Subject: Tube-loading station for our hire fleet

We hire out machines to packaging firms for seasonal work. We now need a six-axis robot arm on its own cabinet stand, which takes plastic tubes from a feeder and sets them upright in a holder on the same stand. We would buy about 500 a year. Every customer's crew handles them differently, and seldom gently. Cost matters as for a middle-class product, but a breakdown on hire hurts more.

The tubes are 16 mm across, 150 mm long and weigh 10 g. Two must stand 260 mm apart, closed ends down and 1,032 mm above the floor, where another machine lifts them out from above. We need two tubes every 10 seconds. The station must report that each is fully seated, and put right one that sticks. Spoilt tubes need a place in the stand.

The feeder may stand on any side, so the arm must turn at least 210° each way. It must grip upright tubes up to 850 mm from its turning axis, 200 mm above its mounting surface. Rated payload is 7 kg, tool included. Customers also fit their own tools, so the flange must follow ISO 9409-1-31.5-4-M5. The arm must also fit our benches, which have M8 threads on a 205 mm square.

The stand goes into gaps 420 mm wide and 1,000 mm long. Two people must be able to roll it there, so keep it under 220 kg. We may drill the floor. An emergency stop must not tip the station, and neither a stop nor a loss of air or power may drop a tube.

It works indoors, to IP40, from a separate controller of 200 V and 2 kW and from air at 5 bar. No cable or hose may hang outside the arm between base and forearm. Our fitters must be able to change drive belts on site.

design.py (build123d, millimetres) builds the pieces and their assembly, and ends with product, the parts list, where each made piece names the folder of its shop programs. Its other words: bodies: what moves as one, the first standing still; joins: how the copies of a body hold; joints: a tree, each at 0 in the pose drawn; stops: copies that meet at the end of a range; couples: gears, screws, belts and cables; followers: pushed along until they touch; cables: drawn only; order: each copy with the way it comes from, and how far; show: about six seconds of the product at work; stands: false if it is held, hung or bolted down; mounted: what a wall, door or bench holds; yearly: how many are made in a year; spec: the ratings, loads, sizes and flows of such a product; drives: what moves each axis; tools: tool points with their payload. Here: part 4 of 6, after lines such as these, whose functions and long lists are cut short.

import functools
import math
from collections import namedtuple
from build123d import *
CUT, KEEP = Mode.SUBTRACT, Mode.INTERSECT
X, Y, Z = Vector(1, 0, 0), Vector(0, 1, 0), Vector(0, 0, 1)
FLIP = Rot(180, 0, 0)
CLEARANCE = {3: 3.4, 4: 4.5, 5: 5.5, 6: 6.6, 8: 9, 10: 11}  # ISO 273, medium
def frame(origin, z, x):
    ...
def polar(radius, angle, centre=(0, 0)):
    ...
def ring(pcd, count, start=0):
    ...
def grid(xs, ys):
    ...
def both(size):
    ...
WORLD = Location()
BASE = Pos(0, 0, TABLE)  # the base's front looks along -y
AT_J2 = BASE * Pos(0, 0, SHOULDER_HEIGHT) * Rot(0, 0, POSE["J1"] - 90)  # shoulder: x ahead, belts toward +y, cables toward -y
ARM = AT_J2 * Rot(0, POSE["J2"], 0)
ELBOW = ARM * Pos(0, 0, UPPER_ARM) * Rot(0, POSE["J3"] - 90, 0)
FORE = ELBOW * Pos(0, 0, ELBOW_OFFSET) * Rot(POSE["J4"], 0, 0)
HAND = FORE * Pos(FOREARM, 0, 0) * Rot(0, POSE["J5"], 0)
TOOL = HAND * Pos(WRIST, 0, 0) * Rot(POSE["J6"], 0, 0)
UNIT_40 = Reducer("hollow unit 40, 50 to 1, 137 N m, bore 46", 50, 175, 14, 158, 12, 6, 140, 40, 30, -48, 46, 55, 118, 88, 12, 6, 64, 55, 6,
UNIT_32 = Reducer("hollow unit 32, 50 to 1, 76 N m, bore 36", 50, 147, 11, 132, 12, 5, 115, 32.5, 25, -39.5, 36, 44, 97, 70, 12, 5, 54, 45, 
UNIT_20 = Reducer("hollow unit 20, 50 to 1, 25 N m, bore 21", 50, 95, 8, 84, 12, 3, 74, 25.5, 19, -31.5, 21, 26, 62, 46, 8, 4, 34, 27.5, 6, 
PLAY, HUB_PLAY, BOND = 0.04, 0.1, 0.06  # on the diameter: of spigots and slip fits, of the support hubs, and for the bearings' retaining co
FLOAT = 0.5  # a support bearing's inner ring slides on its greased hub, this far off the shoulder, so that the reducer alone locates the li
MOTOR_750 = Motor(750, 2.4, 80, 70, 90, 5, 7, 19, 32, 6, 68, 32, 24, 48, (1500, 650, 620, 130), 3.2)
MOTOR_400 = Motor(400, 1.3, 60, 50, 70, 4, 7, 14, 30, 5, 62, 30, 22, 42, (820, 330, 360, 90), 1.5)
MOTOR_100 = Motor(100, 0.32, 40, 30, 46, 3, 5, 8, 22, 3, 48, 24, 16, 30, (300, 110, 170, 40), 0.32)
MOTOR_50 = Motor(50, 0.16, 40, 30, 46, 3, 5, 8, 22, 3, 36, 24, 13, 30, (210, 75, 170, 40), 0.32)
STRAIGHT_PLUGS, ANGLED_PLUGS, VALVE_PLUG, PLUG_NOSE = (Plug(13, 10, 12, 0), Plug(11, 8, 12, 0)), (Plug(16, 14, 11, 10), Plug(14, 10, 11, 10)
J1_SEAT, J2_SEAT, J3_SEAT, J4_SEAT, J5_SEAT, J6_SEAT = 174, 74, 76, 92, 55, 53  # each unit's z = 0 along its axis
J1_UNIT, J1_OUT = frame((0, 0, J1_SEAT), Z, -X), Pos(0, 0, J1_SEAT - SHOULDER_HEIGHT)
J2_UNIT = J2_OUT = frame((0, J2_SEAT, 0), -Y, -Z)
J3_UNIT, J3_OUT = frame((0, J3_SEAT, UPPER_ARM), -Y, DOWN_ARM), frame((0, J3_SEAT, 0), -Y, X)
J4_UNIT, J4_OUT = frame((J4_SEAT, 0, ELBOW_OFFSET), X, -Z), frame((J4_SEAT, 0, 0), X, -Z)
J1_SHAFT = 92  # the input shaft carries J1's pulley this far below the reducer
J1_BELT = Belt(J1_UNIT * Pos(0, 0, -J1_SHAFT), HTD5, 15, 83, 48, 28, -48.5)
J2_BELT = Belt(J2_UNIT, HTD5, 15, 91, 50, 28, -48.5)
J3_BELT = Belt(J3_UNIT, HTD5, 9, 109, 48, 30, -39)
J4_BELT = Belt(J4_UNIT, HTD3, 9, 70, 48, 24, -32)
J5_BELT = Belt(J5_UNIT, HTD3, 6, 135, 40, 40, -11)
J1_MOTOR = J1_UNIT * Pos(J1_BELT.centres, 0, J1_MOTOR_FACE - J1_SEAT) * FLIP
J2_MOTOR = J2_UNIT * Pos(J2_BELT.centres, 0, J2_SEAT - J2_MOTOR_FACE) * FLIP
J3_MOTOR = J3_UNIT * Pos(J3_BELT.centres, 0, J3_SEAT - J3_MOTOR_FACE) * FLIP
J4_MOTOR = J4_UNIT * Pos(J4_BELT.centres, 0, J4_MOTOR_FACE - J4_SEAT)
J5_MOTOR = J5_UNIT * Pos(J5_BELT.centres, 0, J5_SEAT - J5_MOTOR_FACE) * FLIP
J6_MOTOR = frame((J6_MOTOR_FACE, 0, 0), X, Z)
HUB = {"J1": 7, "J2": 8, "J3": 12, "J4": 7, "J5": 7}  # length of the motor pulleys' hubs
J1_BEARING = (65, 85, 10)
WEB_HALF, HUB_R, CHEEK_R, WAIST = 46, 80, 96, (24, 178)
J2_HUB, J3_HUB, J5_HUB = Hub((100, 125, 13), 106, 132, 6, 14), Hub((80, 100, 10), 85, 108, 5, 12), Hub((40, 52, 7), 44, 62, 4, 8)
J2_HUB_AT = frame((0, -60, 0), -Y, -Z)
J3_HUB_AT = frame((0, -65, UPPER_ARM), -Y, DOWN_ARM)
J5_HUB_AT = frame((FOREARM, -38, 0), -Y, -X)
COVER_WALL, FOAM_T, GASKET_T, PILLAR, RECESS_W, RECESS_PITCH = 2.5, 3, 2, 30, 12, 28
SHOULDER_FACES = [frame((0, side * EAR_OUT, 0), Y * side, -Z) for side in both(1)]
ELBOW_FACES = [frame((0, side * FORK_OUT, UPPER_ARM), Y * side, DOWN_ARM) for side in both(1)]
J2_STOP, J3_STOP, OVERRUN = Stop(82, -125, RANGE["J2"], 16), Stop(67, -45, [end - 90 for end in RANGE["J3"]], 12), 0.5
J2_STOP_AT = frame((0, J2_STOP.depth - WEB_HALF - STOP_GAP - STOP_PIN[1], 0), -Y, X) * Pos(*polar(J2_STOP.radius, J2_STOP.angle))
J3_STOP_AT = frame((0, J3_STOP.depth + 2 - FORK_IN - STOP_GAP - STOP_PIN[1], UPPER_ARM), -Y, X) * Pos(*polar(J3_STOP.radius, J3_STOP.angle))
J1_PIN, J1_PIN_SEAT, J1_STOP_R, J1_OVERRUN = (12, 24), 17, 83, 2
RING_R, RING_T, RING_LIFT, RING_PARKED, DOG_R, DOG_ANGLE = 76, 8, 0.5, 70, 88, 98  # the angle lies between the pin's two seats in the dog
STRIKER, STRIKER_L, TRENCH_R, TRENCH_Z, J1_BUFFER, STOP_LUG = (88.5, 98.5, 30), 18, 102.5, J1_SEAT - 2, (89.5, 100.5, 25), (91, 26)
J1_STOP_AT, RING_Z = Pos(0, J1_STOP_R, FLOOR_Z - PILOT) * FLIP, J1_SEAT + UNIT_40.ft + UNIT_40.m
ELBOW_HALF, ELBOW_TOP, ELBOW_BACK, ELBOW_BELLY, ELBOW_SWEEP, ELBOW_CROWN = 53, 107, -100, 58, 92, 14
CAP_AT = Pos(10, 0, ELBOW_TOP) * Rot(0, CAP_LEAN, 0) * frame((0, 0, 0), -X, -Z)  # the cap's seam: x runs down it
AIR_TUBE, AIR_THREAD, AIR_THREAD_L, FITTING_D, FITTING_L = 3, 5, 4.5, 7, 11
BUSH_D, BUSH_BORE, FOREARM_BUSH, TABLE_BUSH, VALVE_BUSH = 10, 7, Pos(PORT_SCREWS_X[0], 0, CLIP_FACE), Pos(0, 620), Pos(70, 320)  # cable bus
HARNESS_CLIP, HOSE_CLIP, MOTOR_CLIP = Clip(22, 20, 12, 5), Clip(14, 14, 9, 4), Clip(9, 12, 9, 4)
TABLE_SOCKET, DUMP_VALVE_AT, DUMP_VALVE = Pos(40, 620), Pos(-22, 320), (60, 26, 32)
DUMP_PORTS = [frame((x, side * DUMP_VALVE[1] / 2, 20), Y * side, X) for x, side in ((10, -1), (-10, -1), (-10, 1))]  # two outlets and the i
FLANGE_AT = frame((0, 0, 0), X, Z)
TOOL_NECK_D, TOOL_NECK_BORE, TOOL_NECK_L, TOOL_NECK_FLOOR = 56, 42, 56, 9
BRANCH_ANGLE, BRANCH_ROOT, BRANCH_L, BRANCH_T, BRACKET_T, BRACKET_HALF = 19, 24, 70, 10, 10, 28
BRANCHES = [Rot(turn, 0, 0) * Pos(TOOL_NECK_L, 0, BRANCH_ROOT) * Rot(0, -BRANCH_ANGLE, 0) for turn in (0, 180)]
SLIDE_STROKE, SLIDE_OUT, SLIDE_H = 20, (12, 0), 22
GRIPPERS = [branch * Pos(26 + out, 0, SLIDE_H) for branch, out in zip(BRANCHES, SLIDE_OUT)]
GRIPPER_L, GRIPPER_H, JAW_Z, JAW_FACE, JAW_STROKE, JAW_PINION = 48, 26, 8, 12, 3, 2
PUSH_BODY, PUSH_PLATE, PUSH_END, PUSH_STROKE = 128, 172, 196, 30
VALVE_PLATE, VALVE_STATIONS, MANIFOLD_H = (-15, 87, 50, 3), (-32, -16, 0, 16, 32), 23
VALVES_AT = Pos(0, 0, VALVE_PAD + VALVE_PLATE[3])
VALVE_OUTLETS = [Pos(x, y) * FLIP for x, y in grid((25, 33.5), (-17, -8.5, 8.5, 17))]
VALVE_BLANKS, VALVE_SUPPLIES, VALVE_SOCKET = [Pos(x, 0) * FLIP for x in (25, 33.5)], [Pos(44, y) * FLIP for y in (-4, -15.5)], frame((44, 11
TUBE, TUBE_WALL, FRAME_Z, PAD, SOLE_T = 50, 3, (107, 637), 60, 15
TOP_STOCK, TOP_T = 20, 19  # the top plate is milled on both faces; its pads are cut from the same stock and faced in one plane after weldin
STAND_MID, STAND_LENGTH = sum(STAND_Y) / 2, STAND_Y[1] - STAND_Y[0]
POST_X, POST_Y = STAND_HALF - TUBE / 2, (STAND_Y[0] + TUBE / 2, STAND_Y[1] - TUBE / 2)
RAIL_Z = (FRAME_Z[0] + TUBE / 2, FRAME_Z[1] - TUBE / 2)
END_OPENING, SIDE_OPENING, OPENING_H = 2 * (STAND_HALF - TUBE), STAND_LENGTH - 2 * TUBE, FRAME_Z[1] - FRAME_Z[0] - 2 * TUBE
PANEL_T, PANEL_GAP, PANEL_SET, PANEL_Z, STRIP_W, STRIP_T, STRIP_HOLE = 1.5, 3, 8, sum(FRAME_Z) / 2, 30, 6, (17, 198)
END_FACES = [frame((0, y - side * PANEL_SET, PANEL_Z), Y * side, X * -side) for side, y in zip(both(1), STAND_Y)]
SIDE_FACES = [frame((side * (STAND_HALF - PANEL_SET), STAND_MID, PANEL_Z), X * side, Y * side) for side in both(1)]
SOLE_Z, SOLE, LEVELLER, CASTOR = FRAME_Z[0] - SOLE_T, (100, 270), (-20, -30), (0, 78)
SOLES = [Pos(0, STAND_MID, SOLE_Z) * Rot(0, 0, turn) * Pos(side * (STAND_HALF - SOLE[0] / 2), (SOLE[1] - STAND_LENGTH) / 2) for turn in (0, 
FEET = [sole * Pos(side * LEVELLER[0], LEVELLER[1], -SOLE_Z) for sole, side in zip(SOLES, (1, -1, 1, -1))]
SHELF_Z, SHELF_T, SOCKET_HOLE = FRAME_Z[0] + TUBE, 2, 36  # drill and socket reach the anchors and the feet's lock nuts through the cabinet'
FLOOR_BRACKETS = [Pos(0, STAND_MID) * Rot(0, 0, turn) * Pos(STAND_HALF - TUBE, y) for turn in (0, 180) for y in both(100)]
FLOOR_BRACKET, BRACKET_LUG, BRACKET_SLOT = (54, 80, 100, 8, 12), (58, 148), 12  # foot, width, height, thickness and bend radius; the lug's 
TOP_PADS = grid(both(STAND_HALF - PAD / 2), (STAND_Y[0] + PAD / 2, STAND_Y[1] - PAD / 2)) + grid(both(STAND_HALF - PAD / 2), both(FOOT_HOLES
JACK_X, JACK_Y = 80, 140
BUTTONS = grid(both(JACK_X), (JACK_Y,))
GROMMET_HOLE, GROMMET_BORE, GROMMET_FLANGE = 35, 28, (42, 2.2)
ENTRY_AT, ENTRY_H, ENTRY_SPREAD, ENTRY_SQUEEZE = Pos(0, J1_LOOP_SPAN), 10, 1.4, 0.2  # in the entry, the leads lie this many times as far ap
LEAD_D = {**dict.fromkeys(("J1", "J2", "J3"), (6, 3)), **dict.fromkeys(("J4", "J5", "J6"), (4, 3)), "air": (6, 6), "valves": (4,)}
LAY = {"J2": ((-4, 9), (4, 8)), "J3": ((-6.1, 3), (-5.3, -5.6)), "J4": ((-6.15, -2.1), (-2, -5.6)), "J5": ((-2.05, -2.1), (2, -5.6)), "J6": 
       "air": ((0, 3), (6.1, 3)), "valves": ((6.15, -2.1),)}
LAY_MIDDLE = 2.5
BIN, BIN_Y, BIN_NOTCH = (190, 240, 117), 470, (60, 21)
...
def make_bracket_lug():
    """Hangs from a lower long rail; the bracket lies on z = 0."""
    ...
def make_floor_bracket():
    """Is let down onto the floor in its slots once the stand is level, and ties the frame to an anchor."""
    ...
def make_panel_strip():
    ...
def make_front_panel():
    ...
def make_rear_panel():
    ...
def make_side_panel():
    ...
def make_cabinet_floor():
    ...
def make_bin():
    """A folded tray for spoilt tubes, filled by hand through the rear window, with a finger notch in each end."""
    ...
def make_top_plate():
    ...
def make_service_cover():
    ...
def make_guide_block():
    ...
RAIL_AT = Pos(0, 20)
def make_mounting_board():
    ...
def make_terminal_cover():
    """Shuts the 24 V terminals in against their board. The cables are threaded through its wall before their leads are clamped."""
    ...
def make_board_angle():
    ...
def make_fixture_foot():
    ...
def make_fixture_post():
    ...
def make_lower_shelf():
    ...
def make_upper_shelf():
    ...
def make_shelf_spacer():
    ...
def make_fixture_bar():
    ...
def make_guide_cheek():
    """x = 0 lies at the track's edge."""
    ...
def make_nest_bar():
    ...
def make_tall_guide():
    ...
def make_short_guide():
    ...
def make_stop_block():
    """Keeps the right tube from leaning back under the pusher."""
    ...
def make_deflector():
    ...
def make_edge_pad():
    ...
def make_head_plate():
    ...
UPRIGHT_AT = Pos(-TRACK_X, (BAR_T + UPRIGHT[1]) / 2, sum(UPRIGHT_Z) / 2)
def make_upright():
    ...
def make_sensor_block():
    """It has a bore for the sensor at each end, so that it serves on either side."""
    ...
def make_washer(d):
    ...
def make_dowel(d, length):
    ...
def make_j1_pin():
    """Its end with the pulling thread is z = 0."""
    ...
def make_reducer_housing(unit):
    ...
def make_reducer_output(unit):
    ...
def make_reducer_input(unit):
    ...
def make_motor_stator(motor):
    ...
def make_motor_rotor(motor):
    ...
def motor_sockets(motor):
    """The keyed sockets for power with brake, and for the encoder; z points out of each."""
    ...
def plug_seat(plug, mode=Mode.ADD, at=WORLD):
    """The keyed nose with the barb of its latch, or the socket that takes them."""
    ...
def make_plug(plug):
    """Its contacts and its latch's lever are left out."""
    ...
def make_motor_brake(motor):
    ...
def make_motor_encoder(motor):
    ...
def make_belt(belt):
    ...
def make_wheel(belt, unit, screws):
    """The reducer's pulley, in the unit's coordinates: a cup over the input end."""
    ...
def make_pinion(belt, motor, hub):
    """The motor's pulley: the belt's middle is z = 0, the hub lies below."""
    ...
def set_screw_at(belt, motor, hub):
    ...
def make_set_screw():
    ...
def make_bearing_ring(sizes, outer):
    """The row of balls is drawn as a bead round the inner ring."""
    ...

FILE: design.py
def make_power_socket():
    """EN 175301-801, size 10 B; the earth has a contact of its own."""
    with BuildPart() as socket:
        pad(centred(43, 93, 4), 0, S_POWER.grip)
        pad(centred(43, 73, 4), 0, 24)
        pad(centred(POWER_CUTOUT[0] - 1, POWER_CUTOUT[1] - 3, 2), -14, 0)
        pad(centred(35, 65, 2) - rect(-1.5, 1.5, 30, 40), 8, 24, CUT)  # keyed shell
        for x, y in grid(range(-10, 11, 4), range(-18, 19, 6)):
            pad(disc(1.6, x, y), 8, 17)
        clear(S_POWER.on(WORLD))
    return socket.part


def make_socket():
    with BuildPart() as socket:
        pad(centred(38, 38, 3), 0, S_SOCKET.grip)
        pad(disc(SOCKET_D), -14, 18)
        pad(disc(SOCKET_D - 4) - rect(-1.5, 1.5, 11, 20), 6, 18, CUT)  # keyed shell
        for x, y in ring(19, 12, 15) + ring(9, 6):
            pad(disc(1.5, x, y), 6, 13)
        clear(S_SOCKET.on(WORLD))
    return socket.part


def make_sensor_socket():
    """IEC 61076-2-101, M12, A-coded."""
    with BuildPart() as socket:
        pad(disc(FINE_THREAD[0]), -TOP_T, 14)
        pad(hexagon(17), 0, 4)
        pad(disc(8.5) - rect(-0.7, 0.7, 3.3, 5), 5, 14, CUT)
        for x, y in ring(5.5, 7, -90) + [(0, 0)]:
            pad(disc(0.8, x, y), 5, 11)
    return socket.part


def make_fitting(thread, reach, tube, length):
    """A push-in fitting; its thread points along -z."""
    with BuildPart() as fitting:
        pad(disc(thread), -reach, 0)
        pad(hexagon(max(thread + 2, tube + 3)), 0, 4)
        pad(disc(tube + 3), 4, length)
        pad(disc(tube), 3, length, CUT)
        pad(disc(thread / 2), -reach, 3, CUT)
    return fitting.part


def make_small_fitting(length=FITTING_L):
    """A round push-in fitting that a key drives from inside, so that it can stand close to the next."""
    with BuildPart() as fitting:
        pad(disc(AIR_THREAD), 1 - AIR_THREAD_L, 0)
        pad(disc(FITTING_D), 0, length - 2)
        pad(disc(FITTING_D - 1), length - 2, length)
        pad(disc(AIR_TUBE), 2, length, CUT)
        pad(hexagon(2.5), -AIR_THREAD_L, 2, CUT)
    return fitting.part


def make_port_plug():
    with BuildPart() as plug:
        pad(disc(AIR_THREAD), 1 - AIR_THREAD_L, 0)
        pad(disc(FITTING_D), 0, 3)
        pad(hexagon(2.5), 0.5, 3, CUT)
    return plug.part


def make_breather():
    """The pores of its sintered cone are drawn as one hole."""
    with BuildPart() as breather:
        turned((1, 1 - AIR_THREAD_L), (AIR_THREAD / 2, 1 - AIR_THREAD_L), (AIR_THREAD / 2, 0), (3.8, 0), (3.8, 4), (2.5, 10), (1, 10))
        pad(hexagon(8) - disc(2), 0, 4)
    return breather.part


def make_dump_valve():
    length, width, height = DUMP_VALVE
    with BuildPart() as valve:
        pad(centred(length, width, 2), 0, height)
        along(rect(*both(11), 4, height - 2, 2), length / 2, length)  # coil
        across(disc(13, 10, 16), width / 2, width / 2 + 24)  # silencer
        holes(DUMP_PORTS, AIR_THREAD, -AIR_THREAD_L, 0)
        clear(S_DUMP.on(WORLD))
    return valve.part


def make_ring_terminal():
    with BuildPart() as terminal:
        pad(disc(9) + rect(0, 9, -2.5, 2.5), 0, S_EARTH.grip)
        along(disc(4.5, 0, 2.3), 7, 15)
        clear(S_EARTH.on(WORLD))
    return terminal.part


def make_board_post():
    with BuildPart() as post:
        pad(hexagon(5.5) - disc(3), -PCB_LIFT, 0)
    return post.part


def make_battery():
    with BuildPart() as pack:
        pad(centred(84, 16, 3), 0, S_BATTERY.grip)
        along(rect(*both(9), 0, 19, 4), *both(30))
        clear(S_BATTERY.on(WORLD))
    return pack.part


def clip_eye(size):
    return -size.reach, size.d / 2 + 2


def make_clip(size):
    """A P-clip: its screw is the origin, and the bundle runs along y."""
    with BuildPart() as clip:
        across(disc(size.d + 4, *clip_eye(size)) + rect(-size.reach, size.width / 2, 0, 2) - disc(size.d, *clip_eye(size)), *both(size.width / 2))
        holes([WORLD], CLEARANCE[size.screw], 0, 2)
    return clip.part


CABLE_TIE_BUNDLE = 13.5  # diameter of the bundle that it is drawn round
CABLE_TIE_W = 2.5  # strap width
CABLE_TIE_T = 1  # strap thickness
CABLE_TIE_HEAD_L = 5  # head length, along the strap
CABLE_TIE_HEAD_W = 4.7  # width over all, across the head or its screw eye
CABLE_TIE_HEAD_H = 3.6  # head height, outward from the bundle
CABLE_TIE_HOLE = 0  # screw hole in the eye, 0 without one
CABLE_TIE_EYE_T = 0  # thickness of the eye, 0 without one


def make_cable_tie_tie():
    r = CABLE_TIE_BUNDLE / 2
    with BuildPart() as tie:
        with Locations((-r - CABLE_TIE_T / 2, 0, -r - CABLE_TIE_HEAD_H / 2)):
            Box(CABLE_TIE_HEAD_L, CABLE_TIE_HEAD_W, CABLE_TIE_HEAD_H)
            fillet(tie.edges().filter_by(Axis.Z), CABLE_TIE_HEAD_L / 5)
            fillet(tie.faces().sort_by(Axis.Z)[0].edges(), CABLE_TIE_T / 3)
            Box(CABLE_TIE_T * 2, CABLE_TIE_W + 0.6, CABLE_TIE_HEAD_H, mode=Mode.SUBTRACT)  # the slot for the tail
            Box(CABLE_TIE_T, CABLE_TIE_W, CABLE_TIE_HEAD_H)  # the tail, cut flush
        with BuildSketch(Plane.XZ):  # the strap leaves the head sideways and comes back down into it
            Circle(r + CABLE_TIE_T)
            with Locations((-(r + CABLE_TIE_T) / 2, -(r + CABLE_TIE_T) / 2)):
                Rectangle(r + CABLE_TIE_T, r + CABLE_TIE_T)
            Circle(r, mode=Mode.SUBTRACT)
            with Locations((-r / 2, -r / 2)):
                Rectangle(r, r, mode=Mode.SUBTRACT)
        extrude(amount=CABLE_TIE_W / 2, both=True)
        if CABLE_TIE_HOLE:  # the screw eye below the head, its back flush with the head's side, so that the tail runs along the wall
            with BuildSketch(Plane((-r - CABLE_TIE_T / 2 - CABLE_TIE_HEAD_L / 2, 0, -r - CABLE_TIE_HEAD_H - CABLE_TIE_HOLE), (0, 1, 0), (1, 0, 0))):
                Circle(CABLE_TIE_HOLE)
                with Locations((0, CABLE_TIE_HOLE / 2 + 0.5)):
                    Rectangle(1.4 * CABLE_TIE_HOLE, CABLE_TIE_HOLE + 1)
                Circle(CABLE_TIE_HOLE / 2, mode=Mode.SUBTRACT)
            extrude(amount=CABLE_TIE_EYE_T)
    return tie.part


def make_insert():
    with BuildPart() as insert:
        pad(disc(S_HOOD.d + 1) - disc(S_HOOD.d), -8, 0)
    return insert.part


def make_cable_bush():
    with BuildPart() as bush:
        turned((BUSH_BORE / 2, -6), (BUSH_D / 2 - 0.5, -6), (BUSH_D / 2 + 0.25, -4), (BUSH_D / 2, -4), (BUSH_D / 2, 0), (BUSH_D / 2 + 2, 0), (BUSH_D / 2 + 2, 1), (BUSH_BORE / 2 + 1, 1), (BUSH_BORE / 2, 0))
    return bush.part


def make_trunk_grommet():
    """Its bristles close the bore round the trunk and let it turn; they are left out."""
    flange, t = GROMMET_FLANGE
    with BuildPart() as grommet:
        turned((GROMMET_BORE / 2, t, 1), (flange / 2, t, 1), (flange / 2, 0), (GROMMET_HOLE / 2, 0), (GROMMET_HOLE / 2, -PANEL_T),
               (flange / 2, -PANEL_T), (flange / 2, -PANEL_T - t, 1), (GROMMET_BORE / 2, -PANEL_T - t, 1))
    return grommet.part


def make_trunk_entry():
    """Its halves close round the threaded trunk and squeeze each lead in a hole of its own; it is drawn in one piece."""
    flange, t = GROMMET_FLANGE
    with BuildPart() as entry:
        turned((0, ENTRY_H), (GROMMET_HOLE / 2 - 0.5, ENTRY_H), (flange / 2 - t, t), (flange / 2 - t, 0), (GROMMET_HOLE / 2, 0), (GROMMET_HOLE / 2, -PANEL_T),
               (flange / 2, -PANEL_T), (flange / 2, -PANEL_T - t, 1), (0, -PANEL_T - t))
        for name, spots in LAY.items():
            for (u, v), d in zip(spots, LEAD_D[name]):
                holes([Pos(ENTRY_SPREAD * u, ENTRY_SPREAD * (LAY_MIDDLE - v))], d - ENTRY_SQUEEZE, -PANEL_T - t, ENTRY_H)
    return entry.part


def make_hole_plug():
    with BuildPart() as plug:
        turned((0, -6), (BUSH_D / 2 - 0.5, -6), (BUSH_D / 2 + 0.25, -4), (BUSH_D / 2, -4), (BUSH_D / 2, 0), (BUSH_D / 2 + 2, 0), (BUSH_D / 2 + 2, 1.5), (0, 1.5))
    return plug.part

def make_manifold():
    with BuildPart() as manifold:
        across(outline((-10, 0), (53, 0), (53, 15), (46, MANIFOLD_H), (-2, MANIFOLD_H), (-10, 15)), *both(48))
        for x in (1, 42):  # exhaust silencers
            across(disc(19, x, 10.5), *both(58))
        across(Pos(21.5, 10.5) * hexagon(13), *both(52))  # plugs in the side inlets
        holes(VALVE_OUTLETS + VALVE_BLANKS + VALVE_SUPPLIES, AIR_THREAD, -AIR_THREAD_L, 0)
        plug_seat(VALVE_PLUG, CUT, VALVE_SOCKET)
        clear(S_MANIFOLD.on(WORLD), sink=2)
    return manifold.part


def make_valve():
    with BuildPart() as valve:
        along(rect(*both(7.5), 0, 27, 1.5), 3, 55)
        along(rect(*both(7), 1, 29, 2), 55, 64)  # end cap
        along(rect(*both(7), 1, 28, 2), -8, 3)  # pilot
        along(rect(*both(7.5), 3, 28, 2), -24, -8)  # coil
        along(disc(10, 0, 14), -33, -24)
        along(disc(4, 0, 14), -43, -33)
        for x in (18, 41):  # throttles
            pad(Pos(x, 0) * hexagon(12), 27, 34)
            turned((0, 34), (5, 34), (5, 41), (6.5, 41), (6.5, 46), (0, 46), at=Pos(x, 0))
    return valve.part


SLIDE_BODY, STOPPER_X, ADJUSTER = (13, 68, 18, 13), 2, (4, 42)  # the body's ends, half width and height; the adjuster's thread and length
ADJUSTER_AT = frame((SLIDE_BODY[0], 0, 19.5), X, Y)
SLIDE_PORTS = [frame((x, -SLIDE_BODY[2], 9.2), -Y, X) * Rot(0, 0, -turn) for x, turn in ((34, 20), (50, 35))]


def make_slide_body():
    x0, x1, half, height = SLIDE_BODY
    with BuildPart() as slide:
        pad(rect(18, 66, *both(27), 2), 0, S_SLIDE.grip)
        pad(rect(x0, x1, *both(half), 1), 0, height)
        along(outline((-6, height), (6, height), (8, height + 3), (-8, height + 3)), 18, x1)  # guide rail
        along(disc(10.1, 0, 6.5), 22, 64, CUT)
        along(disc(4.1, 0, 6.5), 64, x1, CUT)
        along(disc(4, half - 1, 9), x0, x1, CUT)  # switch groove
        clear(S_SLIDE.on(WORLD))
        holes(SLIDE_PORTS, AIR_THREAD, -AIR_THREAD_L, 0)
    return slide.part


def make_slide_stopper():
    """Shuts the slide's rear end, and is tapped for an adjuster."""
    front = SLIDE_BODY[0]
    with BuildPart() as stopper:
        across(outline((STOPPER_X, 0), (front, 0), (front, 27), (STOPPER_X + 4, 27), (STOPPER_X, 21)), *both(16))
        along(outline((-16, 0), (16, 0), (16, 15), (9, 27), (-9, 27), (-16, 15)), 0, front, KEEP)
        holes([ADJUSTER_AT], ADJUSTER[0], -front, 0)
    return stopper.part


def make_stroke_adjuster():
    """A stud with its lock nut and a rubber tip, which the table meets as it draws back; z = 0 is the stopper's front."""
    (d, length), back, tip = ADJUSTER, STOPPER_X - SLIDE_BODY[0], 9
    with BuildPart() as adjuster:
        pad(disc(d), tip - length, tip)
        pad(hexagon(7), back - 3.2, back)
        pad(hexagon(2), tip - length, tip - length + 2, CUT)
    return adjuster.part


def make_slide_table():
    """The gripper's seat is z = 0."""
    low = -SLIDE_H
    with BuildPart() as table:
        pad(rect(-4, 48, *both(18), 1), low + 13.1, 0)
        along(outline((-6.05, low + 13), (6.05, low + 13), (8.15, low + 16.05), (-8.15, low + 16.05)), -4, 42, CUT)
        pad(rect(42, 48, *both(18), 1), low + 1, low + 14)
        along(disc(4, 0, low + 6.5), 12, 43)  # piston rod
        along(disc(10, 0, low + 6.5), 12, 38 - SLIDE_STROKE)
        holes(spots_on(WORLD, S_GRIPPER.spots), S_GRIPPER.d, -5.6, 0)
    return table.part


def make_speed_controller():
    with BuildPart() as controller:
        turned((0, -4), (2.5, -4), (2.5, 0), (5, 0), (5, 11), (2, 11), (2, 12), (4, 12), (4, 15), (0, 15))
        along(disc(AIR_TUBE + 4, 0, 6) - disc(AIR_TUBE, 0, 6), -ELBOW_REACH, -3)
    return controller.part


ELBOW_H, ELBOW_REACH = (7.5, 11.5), 12  # of the short and the long elbow fitting


def elbow_mouth(level):
    """Where the hose leaves an elbow fitting or a speed controller."""
    return frame((-ELBOW_REACH, 0, level), -X, Y)


def make_elbow_fitting(height):
    """A banjo, which swivels on its hollow screw."""
    level = height - 4
    with BuildPart() as fitting:
        turned((0, 1 - AIR_THREAD_L), (AIR_THREAD / 2, 1 - AIR_THREAD_L), (AIR_THREAD / 2, 0), (4.5, 0), (4.5, height - 0.5), (4, height), (0, height))
        pad(hexagon(3), height - 2, height, CUT)
        turned((0, -9), (3, -9), (3, -2), (2.3, -2), (2.3, -1), (3, -1), (3, 0), (AIR_TUBE / 2, 0), (AIR_TUBE / 2, -7), (0, -7), at=elbow_mouth(level))
    return fitting.part


def jaw_guide(play=0):
    return rect(-7 - play, play - 3, *both(6 + play)) + rect(-3, 0.1, *both(3 + play))


# A gripper has its air port on its side and on its rear end, and the vent of its spring's room on its side and on its back. The upper one uses the first, the lower the second
GRIPPER_PORTS = [frame((6, -20, 8), -Y, X), frame((0, 6, 20), -X, Y) * Rot(0, 0, -12)]
GRIPPER_VENTS, GRIPPER_SWITCH, GRIPPER_GROOVES = [frame((19, -20, 8), -Y, X), Pos(23, 9, GRIPPER_H)], (8, 19, 22), (16, 22)
PUSH_BLANK, *PUSH_PORTS = [frame((x, -7.5, 18), Z, -Y) for x in (84, 97, 109)]  # a spare port, and the two that are used


def make_gripper_body():
    guide = GRIPPER_L - 10
    with BuildPart() as gripper:
        pad(rect(0, guide, *both(20), 1), 0, GRIPPER_H)
        along(rect(*both(22), 0, GRIPPER_H + 2, 2), guide, GRIPPER_L)  # the jaws' guide
        across(Pos(GRIPPER_L, JAW_Z) * jaw_guide(0.05), *both(JAW_FACE), CUT)
        along(disc(2 * JAW_PINION + 0.05, 0, JAW_Z), guide, GRIPPER_L, CUT)
        for y, z in grid(both(GRIPPER_SWITCH[1]), GRIPPER_GROOVES):
            along(disc(4, y, z), 0, guide, CUT)
        holes(GRIPPER_PORTS + GRIPPER_VENTS, AIR_THREAD, -AIR_THREAD_L, 0)
        clear(S_GRIPPER.on(WORLD), sink=8)
    return gripper.part


def make_gripper_switch():
    with BuildPart() as switch:
        along(disc(4), 8, 30)
    return switch.part


def make_jaw():
    with BuildPart() as jaw:
        pad(jaw_guide() + rect(0.1, 20, *both(5)), -6, 0)
        pad(rect(-7, -3, JAW_PINION + 0.1, 6), 0.1 - JAW_FACE, -6)  # rack
        holes(spots_on(WORLD, S_FINGER.spots), S_FINGER.d, -6, 0)
    return jaw.part


def make_jaw_pinion():
    with BuildPart() as pinion:
        along(disc(2 * JAW_PINION, 0, JAW_Z), GRIPPER_L - 10, GRIPPER_L - 3)
    return pinion.part


def make_push_body():
    start = TOOL_NECK_L + BRACKET_T
    with BuildPart() as cylinder:
        along(centred(20, 20, 2), start, start + 4)
        along(centred(26, 36, 1), start + 4, PUSH_BODY)
        for z in PUSH_RODS:
            along(disc(10.1, 0, z), PUSH_BODY - 14 - PUSH_STROKE, PUSH_BODY - 6, CUT)
            along(disc(6.1, 0, z), PUSH_BODY - 6, PUSH_BODY, CUT)
        tap(S_PUSH)
        holes([PUSH_BLANK, *PUSH_PORTS], AIR_THREAD, -AIR_THREAD_L, 0)
    return cylinder.part


def make_push_rods():
    with BuildPart() as rods:
        along(centred(*PUSHER_SECTION), PUSH_PLATE - 6, PUSH_PLATE)
        along(hexagon(10), PUSH_BODY + PUSH_STROKE, PUSH_PLATE - 6)  # stop bolt of the return stroke
        for z in PUSH_RODS:
            along(disc(6, 0, z), PUSH_BODY - 6, PUSH_PLATE - 6)
            along(disc(10, 0, z), PUSH_BODY - 14, PUSH_BODY - 6)
        holes(S_PUSHER.mouths, S_PUSHER.d, -6, 0)
    return rods.part


def make_levelling_foot():
    """The stem turns in the base; the two are drawn as one."""
    with BuildPart() as foot:
        turned((0, 0), (40, 0), (40, 9), (30, 16, 12), (8, 18), (8, 130), (0, 130))
        pad(hexagon(24), 18, 27)
    return foot.part


def make_lock_nut():
    with BuildPart() as nut:
        pad(hexagon(24) - disc(16), 0, 14.8)
    return nut.part


CASTOR_R, CASTOR_TRAIL, CASTOR_LEG, CASTOR_HOOD = 25, 16, (10, 17), (82, -59, -29)  # the legs' inner and outer faces; the hood's diameter, bottom and top
CASTOR_AXLE, BRAKE_DRUM = (CASTOR_TRAIL, CASTOR_R + 1 - SOLE_Z), 46
PEDAL_PIVOT, PEDAL_HUB, PEDAL_PIN, PEDAL_HALF, PEDAL_TRAVEL = (-41, -50), 23, 6, 13, 22


def make_castor_plate():
    """The plate's top is z = 0; the fork swivels on its king pin."""
    with BuildPart() as plate:
        pad(centred(72, 112, 6), -S_CASTOR.grip, 0)
        turned((0, -4), (28, -4), (28, -8), (6, -8), (6, -22.05), (9, -22.05), (9, -25), (0, -25))
        clear(S_CASTOR.on(FLIP))
    return plate.part


def pedal_tail(angle=0):
    """Meets the fork at both ends of the pedal's travel."""
    return Pos(*PEDAL_PIVOT) * Rot(0, 0, angle) * rect(0, 6, 0, 14)


def make_castor_fork():
    """A swivel head, a round hood over the twin wheels, and a stepped bracket with two lugs for the pedal."""
    (hood, bottom, top), (y, z) = CASTOR_HOOD, PEDAL_PIVOT
    with BuildPart() as fork:
        along(outline((-20, -10), (-37, -10, 2), (-37, -20), (-40, -32), (-47, -41), (-50, z), (-50, -65, 9), (-30, -65, 9), (-30, z), (-20, z)), *both(32))
        across(outline((-25, 0), (-25, -36), (-32, -41), (-32, -70), (32, -70), (32, -41), (25, -36), (25, 0)), -60, 0, KEEP)
        turned((0, -8.05), (28.5, -8.05), (28.5, -5), (35.5, -5, 1), (35.5, -17), (29, -23), (26, -23), (26, top), (0, top))
        turned((0, 0), (6.05, 0), (6.05, -22), (10, -22), (10, top), (0, top), mode=CUT)
        turned((0, top), (hood / 2, top, 1.5), (hood / 2, bottom), (hood / 2 - 2, bottom), (hood / 2 - 2, top - 6), (0, top - 6), at=Pos(0, CASTOR_TRAIL))
        for side in both(1):
            along(disc(22, *CASTOR_AXLE) + rect(CASTOR_TRAIL - 11, CASTOR_TRAIL + 11, CASTOR_AXLE[1], top - 1), *(side * x for x in CASTOR_LEG))
        along(disc(10.1, *CASTOR_AXLE), *both(CASTOR_LEG[1]), CUT)
        along(disc(PEDAL_HUB + 1, y, z) + rect(-60, -10, -70, z + 4), *both(PEDAL_HALF + 3), CUT)
        for k in range(3):
            along(pedal_tail(-k * PEDAL_TRAVEL / 2), *both(PEDAL_HALF + 0.1), CUT)
        along(Pos(y, z) * outline((0, 0), (0, 15), polar(16, 65), polar(16, 67 - PEDAL_TRAVEL)), *both(PEDAL_HALF + 0.1), CUT)
        along(disc(PEDAL_PIN, y, z), *both(33))
    return fork.part


def make_castor_wheel():
    """Two wheels and the brake drum on one axle."""
    inner, outer = CASTOR_LEG[0] - 1, CASTOR_LEG[1] + 0.1
    half = [(BRAKE_DRUM / 2, inner), (5, inner), (5, outer), (CASTOR_R, outer), (CASTOR_R, 29), (14, 35), (0, 35)]
    with BuildPart() as wheel:
        turned(*half, *[(r, -x) for r, x in reversed(half)], at=frame((0, *CASTOR_AXLE), X, Y))
    return wheel.part


def make_castor_pedal():
    """Trodden down, it holds its shoe against the brake drum."""
    pivot = Pos(*PEDAL_PIVOT)
    with BuildPart() as pedal:
        along(pivot * Rot(0, 0, -118) * teardrop(PEDAL_HUB / 2, 4, 24) + pedal_tail(), *both(PEDAL_HALF))
        along(pivot * outline((0, 6), (-4, -6), (31, -27), (38, -27), (36, -21)) - disc(BRAKE_DRUM + 0.1, *CASTOR_AXLE), *both(CASTOR_LEG[0] - 2))
        along(disc(PEDAL_PIN + 0.1, *PEDAL_PIVOT), *both(PEDAL_HALF), CUT)
    return pedal.part


def make_din_rail():
    """EN 60715, 35 x 7.5."""
    with BuildPart() as rail:
        half = [(13.5, 0), (13.5, 6.5), (17.5, 6.5), (17.5, 7.5), (12.5, 7.5), (12.5, 1)]
        across(outline(*half, *[(-x, z) for x, z in reversed(half)]), 0, 250)
        clear(S_RAIL)
    return rail.part


def make_terminal_row():
    with BuildPart() as row:
        half = [(17.5, 7.5), (17.5, 6.5), (16.9, 6.5), (17.5, 5), (24, 5), (24, 34), (14, 46)]
        across(outline(*half, *[(-x, z) for x, z in reversed(half)]), 2, 182)
        holes(spots_on(WORLD, grid(both(9), range(8, 182, 12))), 4, 38, 46)
    return row.part


def make_tube_sensor():
    """A stepped barrel along x, whose tip turns the beam upward; the pointed knob under it sets the distance."""
    shank, length = (SENSOR_SHANK[0] - HUB_PLAY) / 2, SENSOR_SHANK[1]
    with BuildPart() as sensor:
        turned((0, -length), (shank, -length), (shank, 0), (6, 0), (6, 12), (4.5, 12), (4.5, 20), (2.5, 20), (2.5, 26), (0.5, 30), (0, 30), at=Rot(0, 90, 0))
        along(hexagon(10), 15, 18)
        pad(rect(-length, 0, *both(shank)), -shank, SENSOR_FLAT - SENSOR_SHANK[0] / 2, CUT)
        turned((0, 0), (4, 0), (4, -7), (6.5, -7), (6.5, -12), (4, -12), (4, -15), (2, -15), (0.5, -19), (0, -19), at=Pos(7.5, 0))
        holes([Pos(TRACK_X - SENSOR_X, 0)], 3, 1.8, 3)  # lens
    return sensor.part


# ================================================================ assembly
J1_PINION, J2_PINION, J3_PINION, J4_PINION, J5_PINION = J1_BELT.pinion_at, J2_BELT.pinion_at * FLIP, J3_BELT.pinion_at * FLIP, J4_BELT.pinion_at, J5_BELT.pinion_at * FLIP
J1_CASE, J2_CASE, J3_CASE, J4_CASE, J5_CASE, J6_CASE = J1_MOTOR, J2_MOTOR * Rot(0, 0, 180), J3_MOTOR * Rot(0, 0, -90), J4_MOTOR * Rot(0, 0, -90), J5_MOTOR * Rot(0, 0, 90), J6_MOTOR
J1_BEARING_AT = Pos(0, 0, J1_SEAT + UNIT_40.low - J1_SHAFT + SHAFT_JOURNAL[1] - J1_BEARING[2])
J2_BEARING_AT, J3_BEARING_AT, J5_BEARING_AT = (at * Pos(0, 0, -hub.reach - hub.bearing[2] - FLOAT) for at, hub in ((J2_HUB_AT, J2_HUB), (J3_HUB_AT, J3_HUB), (J5_HUB_AT, J5_HUB)))
HOSE_CLIPS = [FORE * S_FORE_CLIP.mouths[0], TOOL * FLANGE_AT * S_TOOL_CLIP.mouths[0]]
MOTOR_CLIP_AT = FORE * S_J4_CLIP.mouths[0] * Rot(0, 0, -90)
PLATE_OUT = BASE * BOX_AT * BOX_END * Pos(0, 0, END_PLATE[2])
RING_AT = BASE * Pos(0, 0, RING_Z) * Rot(0, 0, 180 + RING_PARKED)
CASES = [(BASE * J1_CASE, MOTOR_750), (AT_J2 * J2_CASE, MOTOR_750), (ARM * J3_CASE, MOTOR_400), (ELBOW * J4_CASE, MOTOR_100), (FORE * J5_CASE, MOTOR_100), (HAND * J6_CASE, MOTOR_50)]
POWER_PLUGS, ENCODER_PLUGS = ([case * motor_sockets(motor)[k] for case, motor in CASES] for k in (0, 1))
TOOL_PORTS = [TOOL * gripper * port for gripper, port in zip(GRIPPERS, GRIPPER_PORTS)] + [TOOL * port for port in PUSH_PORTS]
VENT_PORTS = [TOOL * gripper * port for gripper, port in zip(GRIPPERS, GRIPPER_VENTS)]
SPARE_PORTS = [TOOL * GRIPPERS[k] * ports[1 - k] for k in (0, 1) for ports in (GRIPPER_PORTS, GRIPPER_VENTS)] + [TOOL * PUSH_BLANK]
CONTROLLERS = [TOOL * branch * port for branch in BRANCHES for port in SLIDE_PORTS]

if __name__ == "__main__":
    post, cross_rail, long_rail, top_pad, button, sole_plate = make_frame_post(), make_cross_rail(), make_long_rail(), make_top_pad(), make_support_button(), make_sole_plate()
    strip, side_panel, guide_block, foot, lock_nut = make_panel_strip(), make_side_panel(), make_guide_block(), make_levelling_foot(), make_lock_nut()
    castor_plate, castor_fork, castor_wheel, castor_pedal = make_castor_plate(), make_castor_fork(), make_castor_wheel(), make_castor_pedal()
    spacer, fixture_bar, sensor_block, sensor = make_shelf_spacer(), make_fixture_bar(), make_sensor_block(), make_tube_sensor()
    shoulder_cover, elbow_cover, shoulder_gasket, elbow_gasket = make_shoulder_cover(), make_elbow_cover(), make_shoulder_gasket(), make_elbow_gasket()
    j2_block, wrist_motor_plate, set_screw, stop_pin, board_post, clip = make_j2_cover_block(), make_wrist_motor_plate(), make_set_screw(), make_stop_pin(), make_board_post(), make_clip(HARNESS_CLIP)
    inlet, supply, fitting, port_plug, valve = make_fitting(FINE_THREAD[0], 14, 6, 16), make_fitting(AIR_THREAD, AIR_THREAD_L - 1, 6, 16), make_small_fitting(), make_port_plug(), make_valve()
    slide_body, slide_table, controller, gripper_body, switch, jaw, finger = make_slide_body(), make_slide_table(), make_speed_controller(), make_gripper_body(), make_gripper_switch(), make_jaw(), make_upper_finger()
    assembly = Compound(children=[
        *[Pos(x, y, PANEL_Z) * post for x, y in grid(both(POST_X), POST_Y)],  # Frame post
        *[Pos(0, y, z) * Rot(0, 90, 0) * cross_rail for y, z in grid(POST_Y, RAIL_Z) + [(JACK_Y, RAIL_Z[1])]],  # Cross rail
        *[Pos(x, STAND_MID, z) * Rot(90, 0, 0) * long_rail for x, z in grid(both(POST_X), RAIL_Z)],  # Long rail
        *[Pos(x, y, FRAME_Z[1]) * top_pad for x, y in TOP_PADS],  # Top pad
        *[Pos(x, y, FRAME_Z[1]) * button for x, y in BUTTONS],  # Support button
        *[sole * Pos(0, 0, SOLE_T / 2) * Rot(0, turn, 0) * sole_plate for sole, turn in zip(SOLES, (0, 180, 0, 180))],  # Sole plate
        *[face * Rot(0, 0, turn) * Pos((opening - STRIP_W) / 2, 0) * strip for faces, opening in ((END_FACES, END_OPENING), (SIDE_FACES, SIDE_OPENING)) for face in faces for turn in (0, 180)],  # Panel strip
        Pos(0, STAND_MID, SHELF_Z) * make_cabinet_floor(),  # Cabinet floor-1
        BOARD_AT * S_BOARD.faces[0] * frame((0, 0, 0), -X, Z).inverse() * make_board_angle(),  # Board angle-1
        BOARD_AT * make_mounting_board(),  # Mounting board-1
        *[place * make_washer(S_BOARD.d) for place in spots_on(BOARD_AT, S_BOARD.spots)],  # Mounting board washer
        *S_BOARD.placed(BOARD_AT),  # Mounting board screw
        BOARD_AT * RAIL_AT * make_din_rail(),  # DIN rail-1
        *S_RAIL.placed(BOARD_AT * RAIL_AT),  # Rail screw
        BOARD_AT * RAIL_AT * make_terminal_row(),  # Terminal row-1
        BOARD_AT * make_terminal_cover(),  # Terminal cover-1
        *S_TERMINAL.placed(BOARD_AT),  # Terminal cover screw
        Pos(0, BIN_Y, SHELF_Z + SHELF_T) * make_bin(),  # Bin-1
        END_FACES[0] * make_front_panel(),  # Front panel-1
        END_FACES[1] * make_rear_panel(),  # Rear panel-1
        *[face * side_panel for face in SIDE_FACES],  # Side panel
        *S_END_PANEL.placed(WORLD),  # End panel screw
        *S_SIDE_PANEL.placed(WORLD),  # Side panel screw
        *[place * foot for place in FEET],  # Levelling foot
        *[place * Pos(0, 0, FRAME_Z[0]) * lock_nut for place in FEET],  # Foot nut
        *[sole * Pos(*CASTOR) * castor_plate for sole in SOLES],  # Castor plate
        *[sole * Pos(*CASTOR) * castor_fork for sole in SOLES],  # Castor fork
        *[sole * Pos(*CASTOR) * castor_wheel for sole in SOLES],  # Castor wheel
        *[sole * Pos(*CASTOR) * castor_pedal for sole in SOLES],  # Castor pedal
        *S_CASTOR.placed(WORLD),  # Castor screw
        *[face * make_bracket_lug() for face in S_FLOOR.faces],  # Bracket lug
        *[place * make_floor_bracket() for place in FLOOR_BRACKETS],  # Floor bracket
        *[mouth * Pos(0, 0, FLOOR_BRACKET[3]) * make_washer(S_FLOOR.d) for mouth in S_FLOOR.mouths],  # Floor bracket washer
        *S_FLOOR.placed(WORLD),  # Floor bracket screw
        BASE * make_top_plate(),  # Top plate-1
        *S_TOP.placed(WORLD),  # Top plate screw
        BASE * Pos(0, 0, -TOP_T) * make_service_cover(),  # Service cover-1
        BASE * Pos(0, 0, -TOP_T) * make_trunk_grommet(),  # Trunk grommet-1
        BASE * ENTRY_AT * Pos(0, 0, -TOP_T) * make_trunk_entry(),  # Trunk entry-1
        *S_SERVICE.placed(BASE),  # Service cover screw
        BASE * TABLE_SOCKET * make_sensor_socket(),  # Sensor supply socket-1
        *[BASE * place * make_hole_plug() for place in DRIVER_PLUGS],  # Hole plug
        BASE * DUMP_VALVE_AT * make_dump_valve(),  # Dump valve-1
        *S_DUMP.placed(BASE),  # Dump valve screw
        *[BASE * place * guide_block for place in GUIDES],  # Guide block
        *S_GUIDE.placed(BASE),  # Guide block screw

        FIXTURE * make_fixture_foot(),  # Fixture foot-1
        FIXTURE * make_fixture_post(),  # Fixture post-1
        FIXTURE * make_lower_shelf(),  # Lower shelf-1
        FIXTURE * make_upper_shelf(),  # Upper shelf-1
        *[FIXTURE * Rot(0, 0, turn) * Pos(SPACER_X, 0, SHELVES[0] + FIXTURE_T) * spacer for turn in (0, 180)],  # Shelf spacer
        *[FIXTURE * Rot(0, 0, turn) * fixture_bar for turn in (0, 180)],  # Fixture bar
        FIXTURE * make_nest_bar(),  # Nest bar-1
        FIXTURE * make_tall_guide(),  # Tall guide-1
        FIXTURE * make_short_guide(),  # Short guide-1
        *[FIXTURE * place * make_guide_cheek() for place in GUIDE_CHEEKS],  # Guide cheek
        *S_CHEEK.placed(FIXTURE),  # Guide cheek screw
        FIXTURE * make_stop_block(),  # Stop block-1
        FIXTURE * make_deflector(),  # Deflector-1
        *S_DEFLECTOR.placed(FIXTURE),  # Deflector screw
        FIXTURE * make_edge_pad(),  # Edge pad-1
        *S_EDGE_PAD.placed(FIXTURE),  # Edge pad screw
        FIXTURE * make_head_plate(),  # Head plate-1
        FIXTURE * UPRIGHT_AT * make_upright(),  # Upright-1
        *[FIXTURE * side * sensor_block for side in SENSOR_SIDES],  # Sensor block
        *[FIXTURE * place * sensor for place in SENSORS],  # Tube sensor
        *S_FIXTURE.placed(FIXTURE),  # Fixture bolt
        *S_POST_FOOT.placed(FIXTURE),  # Post foot screw
        *S_POST_TOP.placed(FIXTURE),  # Post top screw
        *S_BAR.placed(FIXTURE),  # Fixture bar screw
        *S_BLOCK.placed(FIXTURE),  # Fixture block screw
        *S_HEAD.placed(FIXTURE),  # Head plate screw
        *S_UPRIGHT.placed(FIXTURE),  # Upright screw
        *S_SENSOR.placed(FIXTURE),  # Sensor block screw
        *S_TUBE_SENSOR.placed(FIXTURE),  # Tube sensor screw
        *D_FIXTURE.placed(FIXTURE),  # Fixture dowel
        *D_POST_FOOT.placed(FIXTURE),  # Post foot dowel
        *D_POST_TOP.placed(FIXTURE),  # Post top dowel
        *D_BAR.placed(FIXTURE),  # Fixture bar dowel
        *D_NEST.placed(FIXTURE),  # Nest bar dowel
        *D_HEAD.placed(FIXTURE),  # Head plate dowel
        BASE * make_base(),  # Base-1
        *S_BASE.placed(BASE),  # Base bolt
        *[BASE * Pos(x, y, -10) * make_dowel(6, 20) for x, y in BASE_DOWELS],  # Base dowel
        BASE * make_j1_cover(),  # J1 cover-1
        *S_SIDE_COVER.placed(BASE),  # J1 cover screw
        *S_SIDE_TOE.placed(BASE),  # J1 cover toe screw
        BASE * BOX_AT * make_connector_box(),  # Connector box-1
        *S_BOX.placed(BASE),  # Connector box screw
        BASE * BOX_AT * BOX_END * make_connector_plate(),  # Connector plate-1
        *S_END_PLATE.placed(BASE * BOX_AT),  # Connector plate screw
        PLATE_OUT * Pos(*SOCKETS[0]) * make_power_socket(),  # Power socket-1
        *S_POWER.placed(BASE * BOX_AT),  # Power socket screw
        PLATE_OUT * Pos(*SOCKETS[1]) * make_socket(),  # Signal socket-1
        *S_SOCKET.placed(BASE * BOX_AT),  # Socket screw
        *[BASE * BOX_AT * mouth * make_ring_terminal() for mouth in S_EARTH.mouths],  # Earth terminal
        *S_EARTH.placed(BASE * BOX_AT),  # Earth screw
        *[PLATE_OUT * Pos(x, y) * inlet for x, y in AIR_INLETS],  # Air inlet
        BASE * BOX_AT * BOX_LID * make_battery_lid(),  # Battery lid-1
        *S_LID.placed(BASE * BOX_AT),  # Battery lid screw
        BASE * BOX_AT * PCB_AT * make_battery_board(),  # Battery board-1
        *[BASE * BOX_AT * mouth * board_post for mouth in S_PCB.mouths],  # Board post
        *S_PCB.placed(BASE * BOX_AT),  # Board screw
        *S_PCB_POST.placed(BASE * BOX_AT),  # Board post screw
        BASE * BOX_AT * S_BATTERY.faces[0] * make_battery(),  # Backup battery-1
        *S_BATTERY.placed(BASE * BOX_AT),  # Battery screw
        BASE * J1_UNIT * make_reducer_housing(UNIT_40),  # J1 reducer housing-1
        AT_J2 * J1_OUT * make_reducer_output(UNIT_40),  # J1 reducer output-1
        BASE * J1_UNIT * Rot(0, 0, J1_BELT.wheel_turn + 30) * make_reducer_input(UNIT_40),  # J1 wave generator-1
        *S_J1.placed(BASE),  # J1 flange screw
        *S_J1_OUT.placed(AT_J2),  # J1 output screw, thread lock
        *D_J1.placed(AT_J2),  # J1 output dowel
        BASE * J1_CASE * make_motor_stator(MOTOR_750),  # J1 motor stator-1
        BASE * J1_CASE * make_motor_brake(MOTOR_750),  # J1 motor brake-1
        BASE * J1_CASE * make_motor_encoder(MOTOR_750),  # J1 motor encoder-1
        BASE * J1_MOTOR * Rot(0, 0, -J1_BELT.pinion_turn) * make_motor_rotor(MOTOR_750),  # J1 motor rotor-1
        *S_J1_MOTOR.placed(BASE),  # J1 motor screw, thread lock
        *S_J1_PLATE.placed(BASE),  # J1 plate screw, thread lock
        BASE * J1_BELT.input_at * make_wheel(J1_BELT, UNIT_40, S_J1_PULLEY),  # J1 reducer pulley-1
        *S_J1_PULLEY.placed(BASE),  # J1 pulley screw, thread lock
        BASE * J1_PINION * make_pinion(J1_BELT, MOTOR_750, HUB["J1"]),  # J1 motor pulley-1
        BASE * J1_PINION * set_screw_at(J1_BELT, MOTOR_750, HUB["J1"]) * set_screw,  # Set screw, thread lock-1
        BASE * J1_BELT.at * make_belt(J1_BELT),  # J1 belt-1
        BASE * J1_BELT.input_at * Pos(0, 0, UNIT_40.low) * make_j1_input_shaft(),  # J1 input shaft-1
        *S_J1_SHAFT.placed(BASE),  # J1 shaft screw, thread lock
        BASE * J1_BEARING_AT * make_bearing_ring(J1_BEARING, True),  # J1 bearing outer ring-1
        BASE * J1_BEARING_AT * make_bearing_ring(J1_BEARING, False),  # J1 bearing inner ring-1
        BASE * J1_MOTOR * make_j1_motor_plate(),  # J1 motor plate-1
        BASE * make_j1_guard(),  # J1 guard-1
        *S_GUARD.placed(BASE),  # J1 guard screw, thread lock
        RING_AT * make_j1_stop_ring(),  # J1 stop ring-1
        RING_AT * make_j1_striker(),  # J1 striker-1
        *[BASE * Pos(0, 0, TRENCH_Z + J1_BUFFER[2] / 2) * turn * make_j1_buffer() for turn in (WORLD, FLIP)],  # J1 buffer
        AT_J2 * J1_STOP_AT * Pos(0, 0, J1_PIN[1] - J1_PIN_SEAT) * make_j1_pin(),  # J1 stop pin-1
        *[place * stop_pin for place in (AT_J2 * J2_STOP_AT, ARM * J3_STOP_AT)],  # Stop pin
        *[ARM * place * make_j2_buffer() for place in buffer_places(J2_STOP, WEB_HALF)],  # J2 buffer
        *[ELBOW * place * make_j3_buffer() for place in buffer_places(J3_STOP, ELBOW_HALF)],  # J3 buffer
        *[place * make_plug(ANGLED_PLUGS[0]) for place in POWER_PLUGS[:2]],  # Angled motor plug
        *[place * make_plug(ANGLED_PLUGS[1]) for place in ENCODER_PLUGS[:2]],  # Angled encoder plug
        *[place * make_plug(STRAIGHT_PLUGS[0]) for place in POWER_PLUGS[2:]],  # Motor plug
        *[place * make_plug(STRAIGHT_PLUGS[1]) for place in ENCODER_PLUGS[2:]],  # Encoder plug
        AT_J2 * make_shoulder(),  # Shoulder-1
        AT_J2 * S_J1_SLEEVE.faces[0] * make_j1_sleeve(),  # J1 sleeve-1
        *S_J1_SLEEVE.placed(AT_J2),  # J1 sleeve screw
        AT_J2 * make_j2_hood(),  # J2 hood-1
        AT_J2 * make_j2_plug_lid(),  # J2 plug lid-1
        *[AT_J2 * mouth * make_insert() for mouth in S_HOOD.mouths],  # Hood insert
        *S_HOOD.placed(AT_J2),  # Hood screw
        AT_J2 * J2_UNIT * make_reducer_housing(UNIT_40),  # J2 reducer housing-1
        ARM * J2_OUT * make_reducer_output(UNIT_40),  # J2 reducer output-1
        AT_J2 * J2_UNIT * Rot(0, 0, J2_BELT.wheel_turn) * make_reducer_input(UNIT_40),  # J2 wave generator-1
        *S_J2.placed(AT_J2),  # J2 flange screw
        *S_J2_OUT.placed(ARM),  # J2 output screw, thread lock
        *D_J2.placed(ARM),  # J2 output dowel
        AT_J2 * J2_CASE * make_motor_stator(MOTOR_750),  # J2 motor stator-1
        AT_J2 * J2_CASE * make_motor_brake(MOTOR_750),  # J2 motor brake-1
        AT_J2 * J2_CASE * make_motor_encoder(MOTOR_750),  # J2 motor encoder-1
        AT_J2 * J2_MOTOR * Rot(0, 0, -J2_BELT.pinion_turn) * make_motor_rotor(MOTOR_750),  # J2 motor rotor-1
        *S_J2_MOTOR.placed(AT_J2),  # J2 motor screw, thread lock
        *S_J2_PLATE.placed(AT_J2),  # J2 plate screw, thread lock
        AT_J2 * J2_BELT.input_at * make_wheel(J2_BELT, UNIT_40, S_J2_PULLEY),  # J2 reducer pulley-1
        *S_J2_PULLEY.placed(AT_J2),  # J2 pulley screw, thread lock
        AT_J2 * J2_PINION * make_pinion(J2_BELT, MOTOR_750, HUB["J2"]),  # J2 motor pulley-1
        AT_J2 * J2_PINION * set_screw_at(J2_BELT, MOTOR_750, HUB["J2"]) * set_screw,  # Set screw, thread lock-2
        AT_J2 * J2_BELT.at * make_belt(J2_BELT),  # J2 belt-1
        AT_J2 * J2_MOTOR * make_j2_motor_plate(),  # J2 motor plate-1
        AT_J2 * J2_HUB_AT * make_j2_hub(),  # J2 hub-1
        *S_J2_HUB.placed(AT_J2),  # J2 hub screw
        AT_J2 * J2_BEARING_AT * make_bearing_ring(J2_HUB.bearing, True),  # J2 bearing outer ring-1
        AT_J2 * J2_BEARING_AT * make_bearing_ring(J2_HUB.bearing, False),  # J2 bearing inner ring-1
        *[AT_J2 * J2_UNIT * FLIP * Rot(0, 0, turn) * j2_block for turn in (0, 180)],  # J2 cover block
        *S_J2_BLOCK.placed(AT_J2),  # J2 block screw
        *P_SHOULDER.placed(AT_J2),  # Shoulder cover pillar
        *[AT_J2 * face * shoulder_gasket for face in SHOULDER_FACES],  # Shoulder gasket
        *[AT_J2 * face * Pos(0, 0, GASKET_T) * shoulder_cover for face in SHOULDER_FACES],  # Shoulder cover
        *S_SHOULDER_COVER.placed(AT_J2),  # Shoulder cover screw
        AT_J2 * S_J2_CLIP.mouths[0] * clip,  # Harness clip-1
        *S_J2_CLIP.placed(AT_J2),  # Shoulder clip screw
        ARM * make_upper_arm(),  # Upper arm-1
        ARM * J3_UNIT * make_reducer_housing(UNIT_32),  # J3 reducer housing-1
        ELBOW * J3_OUT * make_reducer_output(UNIT_32),  # J3 reducer output-1
        ARM * J3_UNIT * Rot(0, 0, J3_BELT.wheel_turn) * make_reducer_input(UNIT_32),  # J3 wave generator-1
        *S_J3.placed(ARM),  # J3 flange screw
        *S_J3_OUT.placed(ELBOW),  # J3 output screw, thread lock
        *D_J3.placed(ELBOW),  # J3 output dowel
        ARM * J3_CASE * make_motor_stator(MOTOR_400),  # J3 motor stator-1
        ARM * J3_CASE * make_motor_brake(MOTOR_400),  # J3 motor brake-1
        ARM * J3_CASE * make_motor_encoder(MOTOR_400),  # J3 motor encoder-1
        ARM * J3_MOTOR * Rot(0, 0, -J3_BELT.pinion_turn) * make_motor_rotor(MOTOR_400),  # J3 motor rotor-1
        *S_J3_MOTOR.placed(ARM),  # J3 motor screw, thread lock
        *S_J3_PLATE.placed(ARM),  # J3 plate screw, thread lock
        ARM * J3_BELT.input_at * make_wheel(J3_BELT, UNIT_32, S_J3_PULLEY),  # J3 reducer pulley-1
        *S_J3_PULLEY.placed(ARM),  # J3 pulley screw, thread lock
        ARM * J3_PINION * make_pinion(J3_BELT, MOTOR_400, HUB["J3"]),  # J3 motor pulley-1
        ARM * J3_PINION * set_screw_at(J3_BELT, MOTOR_400, HUB["J3"]) * set_screw,  # Set screw, thread lock-3
        ARM * J3_BELT.at * make_belt(J3_BELT),  # J3 belt-1
        ARM * J3_MOTOR * make_j3_motor_plate(),  # J3 motor plate-1
        ARM * J3_HUB_AT * make_j3_hub(),  # J3 hub-1
        *S_J3_HUB.placed(ARM),  # J3 hub screw
        ARM * J3_BEARING_AT * make_bearing_ring(J3_HUB.bearing, True),  # J3 bearing outer ring-1
        ARM * J3_BEARING_AT * make_bearing_ring(J3_HUB.bearing, False),  # J3 bearing inner ring-1
        ARM * J3_UNIT * FLIP * Rot(0, 0, 180) * make_j3_cover_block(),  # J3 cover block-1
        *S_J3_BLOCK.placed(ARM),  # J3 block screw
        *P_ELBOW.placed(ARM),  # Elbow cover pillar
        *[ARM * face * elbow_gasket for face in ELBOW_FACES],  # Elbow gasket
        *[ARM * face * Pos(0, 0, GASKET_T) * elbow_cover for face in ELBOW_FACES],  # Elbow cover
        *S_ELBOW_COVER.placed(ARM),  # Elbow cover screw
        ARM * S_J3_CLIP.mouths[0] * clip,  # Harness clip-2
        *S_J3_CLIP.placed(ARM),  # Arm clip screw
        BASE * S_BASE_CLIP.mouths[0] * clip,  # Harness clip-3
        *S_BASE_CLIP.placed(BASE),  # Base clip screw
        ELBOW * S_ELBOW_CLIP.mouths[0] * clip,  # Harness clip-4
        *S_ELBOW_CLIP.placed(ELBOW),  # Elbow clip screw, thread lock
        MOTOR_CLIP_AT * make_clip(MOTOR_CLIP),  # Motor cable clip-1
        *S_J4_CLIP.placed(FORE),  # Motor cable clip screw, thread lock
        HAND * RETAINER_AT * make_j6_plug_retainer(),  # J6 plug retainer-1
        *S_RETAINER.placed(HAND),  # Plug retainer screw, thread lock
        HAND * RETAINER_AT * Pos(TIE_X, 0, TIE_Z) * Rot(90, 180, 0) * make_cable_tie_tie(),  # Cable tie-1
        *[place * make_clip(HOSE_CLIP) for place in HOSE_CLIPS],  # Hose clip
        *S_FORE_CLIP.placed(FORE),  # Forearm clip screw, thread lock
        *S_TOOL_CLIP.placed(TOOL * FLANGE_AT),  # Tool clip screw, thread lock
        ELBOW * make_elbow_housing(),  # Elbow housing-1
        ELBOW * CAP_AT * make_elbow_cap(),  # Elbow cap-1
        *S_CAP.placed(ELBOW),  # Elbow cap screw
        ELBOW * J4_UNIT * make_reducer_housing(UNIT_20),  # J4 reducer housing-1
        FORE * J4_OUT * make_reducer_output(UNIT_20),  # J4 reducer output-1
        ELBOW * J4_UNIT * Rot(0, 0, J4_BELT.wheel_turn) * make_reducer_input(UNIT_20),  # J4 wave generator-1
        *S_J4.placed(ELBOW),  # J4 flange screw
        *S_J4_OUT.placed(FORE),  # J4 output screw, thread lock
        *D_J4.placed(FORE),  # J4 output dowel
        ELBOW * J4_CASE * make_motor_stator(MOTOR_100),  # J4 motor stator-1
        ELBOW * J4_CASE * make_motor_brake(MOTOR_100),  # J4 motor brake-1
        ELBOW * J4_CASE * make_motor_encoder(MOTOR_100),  # J4 motor encoder-1

        ELBOW * J4_MOTOR * Rot(0, 0, J4_BELT.pinion_turn) * make_motor_rotor(MOTOR_100),  # J4 motor rotor-1
        *S_J4_MOTOR.placed(ELBOW),  # J4 motor screw, thread lock
        *S_J4_PLATE.placed(ELBOW),  # J4 plate screw, thread lock
        ELBOW * J4_BELT.input_at * make_wheel(J4_BELT, UNIT_20, S_J4_PULLEY),  # J4 reducer pulley-1
        *S_J4_PULLEY.placed(ELBOW),  # J4 pulley screw, thread lock
        ELBOW * J4_PINION * make_pinion(J4_BELT, MOTOR_100, HUB["J4"]),  # J4 motor pulley-1
        ELBOW * J4_PINION * set_screw_at(J4_BELT, MOTOR_100, HUB["J4"]) * set_screw,  # Set screw, thread lock-4
        ELBOW * J4_BELT.at * make_belt(J4_BELT),  # J4 belt-1
        ELBOW * J4_MOTOR * wrist_motor_plate,  # Wrist motor plate-1
        ELBOW * S_VALVE_PLATE.faces[0] * make_valve_plate(),  # Valve plate-1
        *S_VALVE_PLATE.placed(ELBOW),  # Valve plate screw, thread lock
        ELBOW * VALVES_AT * make_manifold(),  # Valve manifold-1
        *[ELBOW * VALVES_AT * Pos(0, y, MANIFOLD_H) * valve for y in VALVE_STATIONS],  # Solenoid valve
        *S_MANIFOLD.placed(ELBOW),  # Manifold screw
        *[ELBOW * VALVES_AT * place * fitting for place in VALVE_OUTLETS],  # Valve fitting
        *[place * supply for place in [ELBOW * VALVES_AT * port for port in VALVE_SUPPLIES] + [BASE * DUMP_VALVE_AT * port for port in DUMP_PORTS]],  # Supply fitting
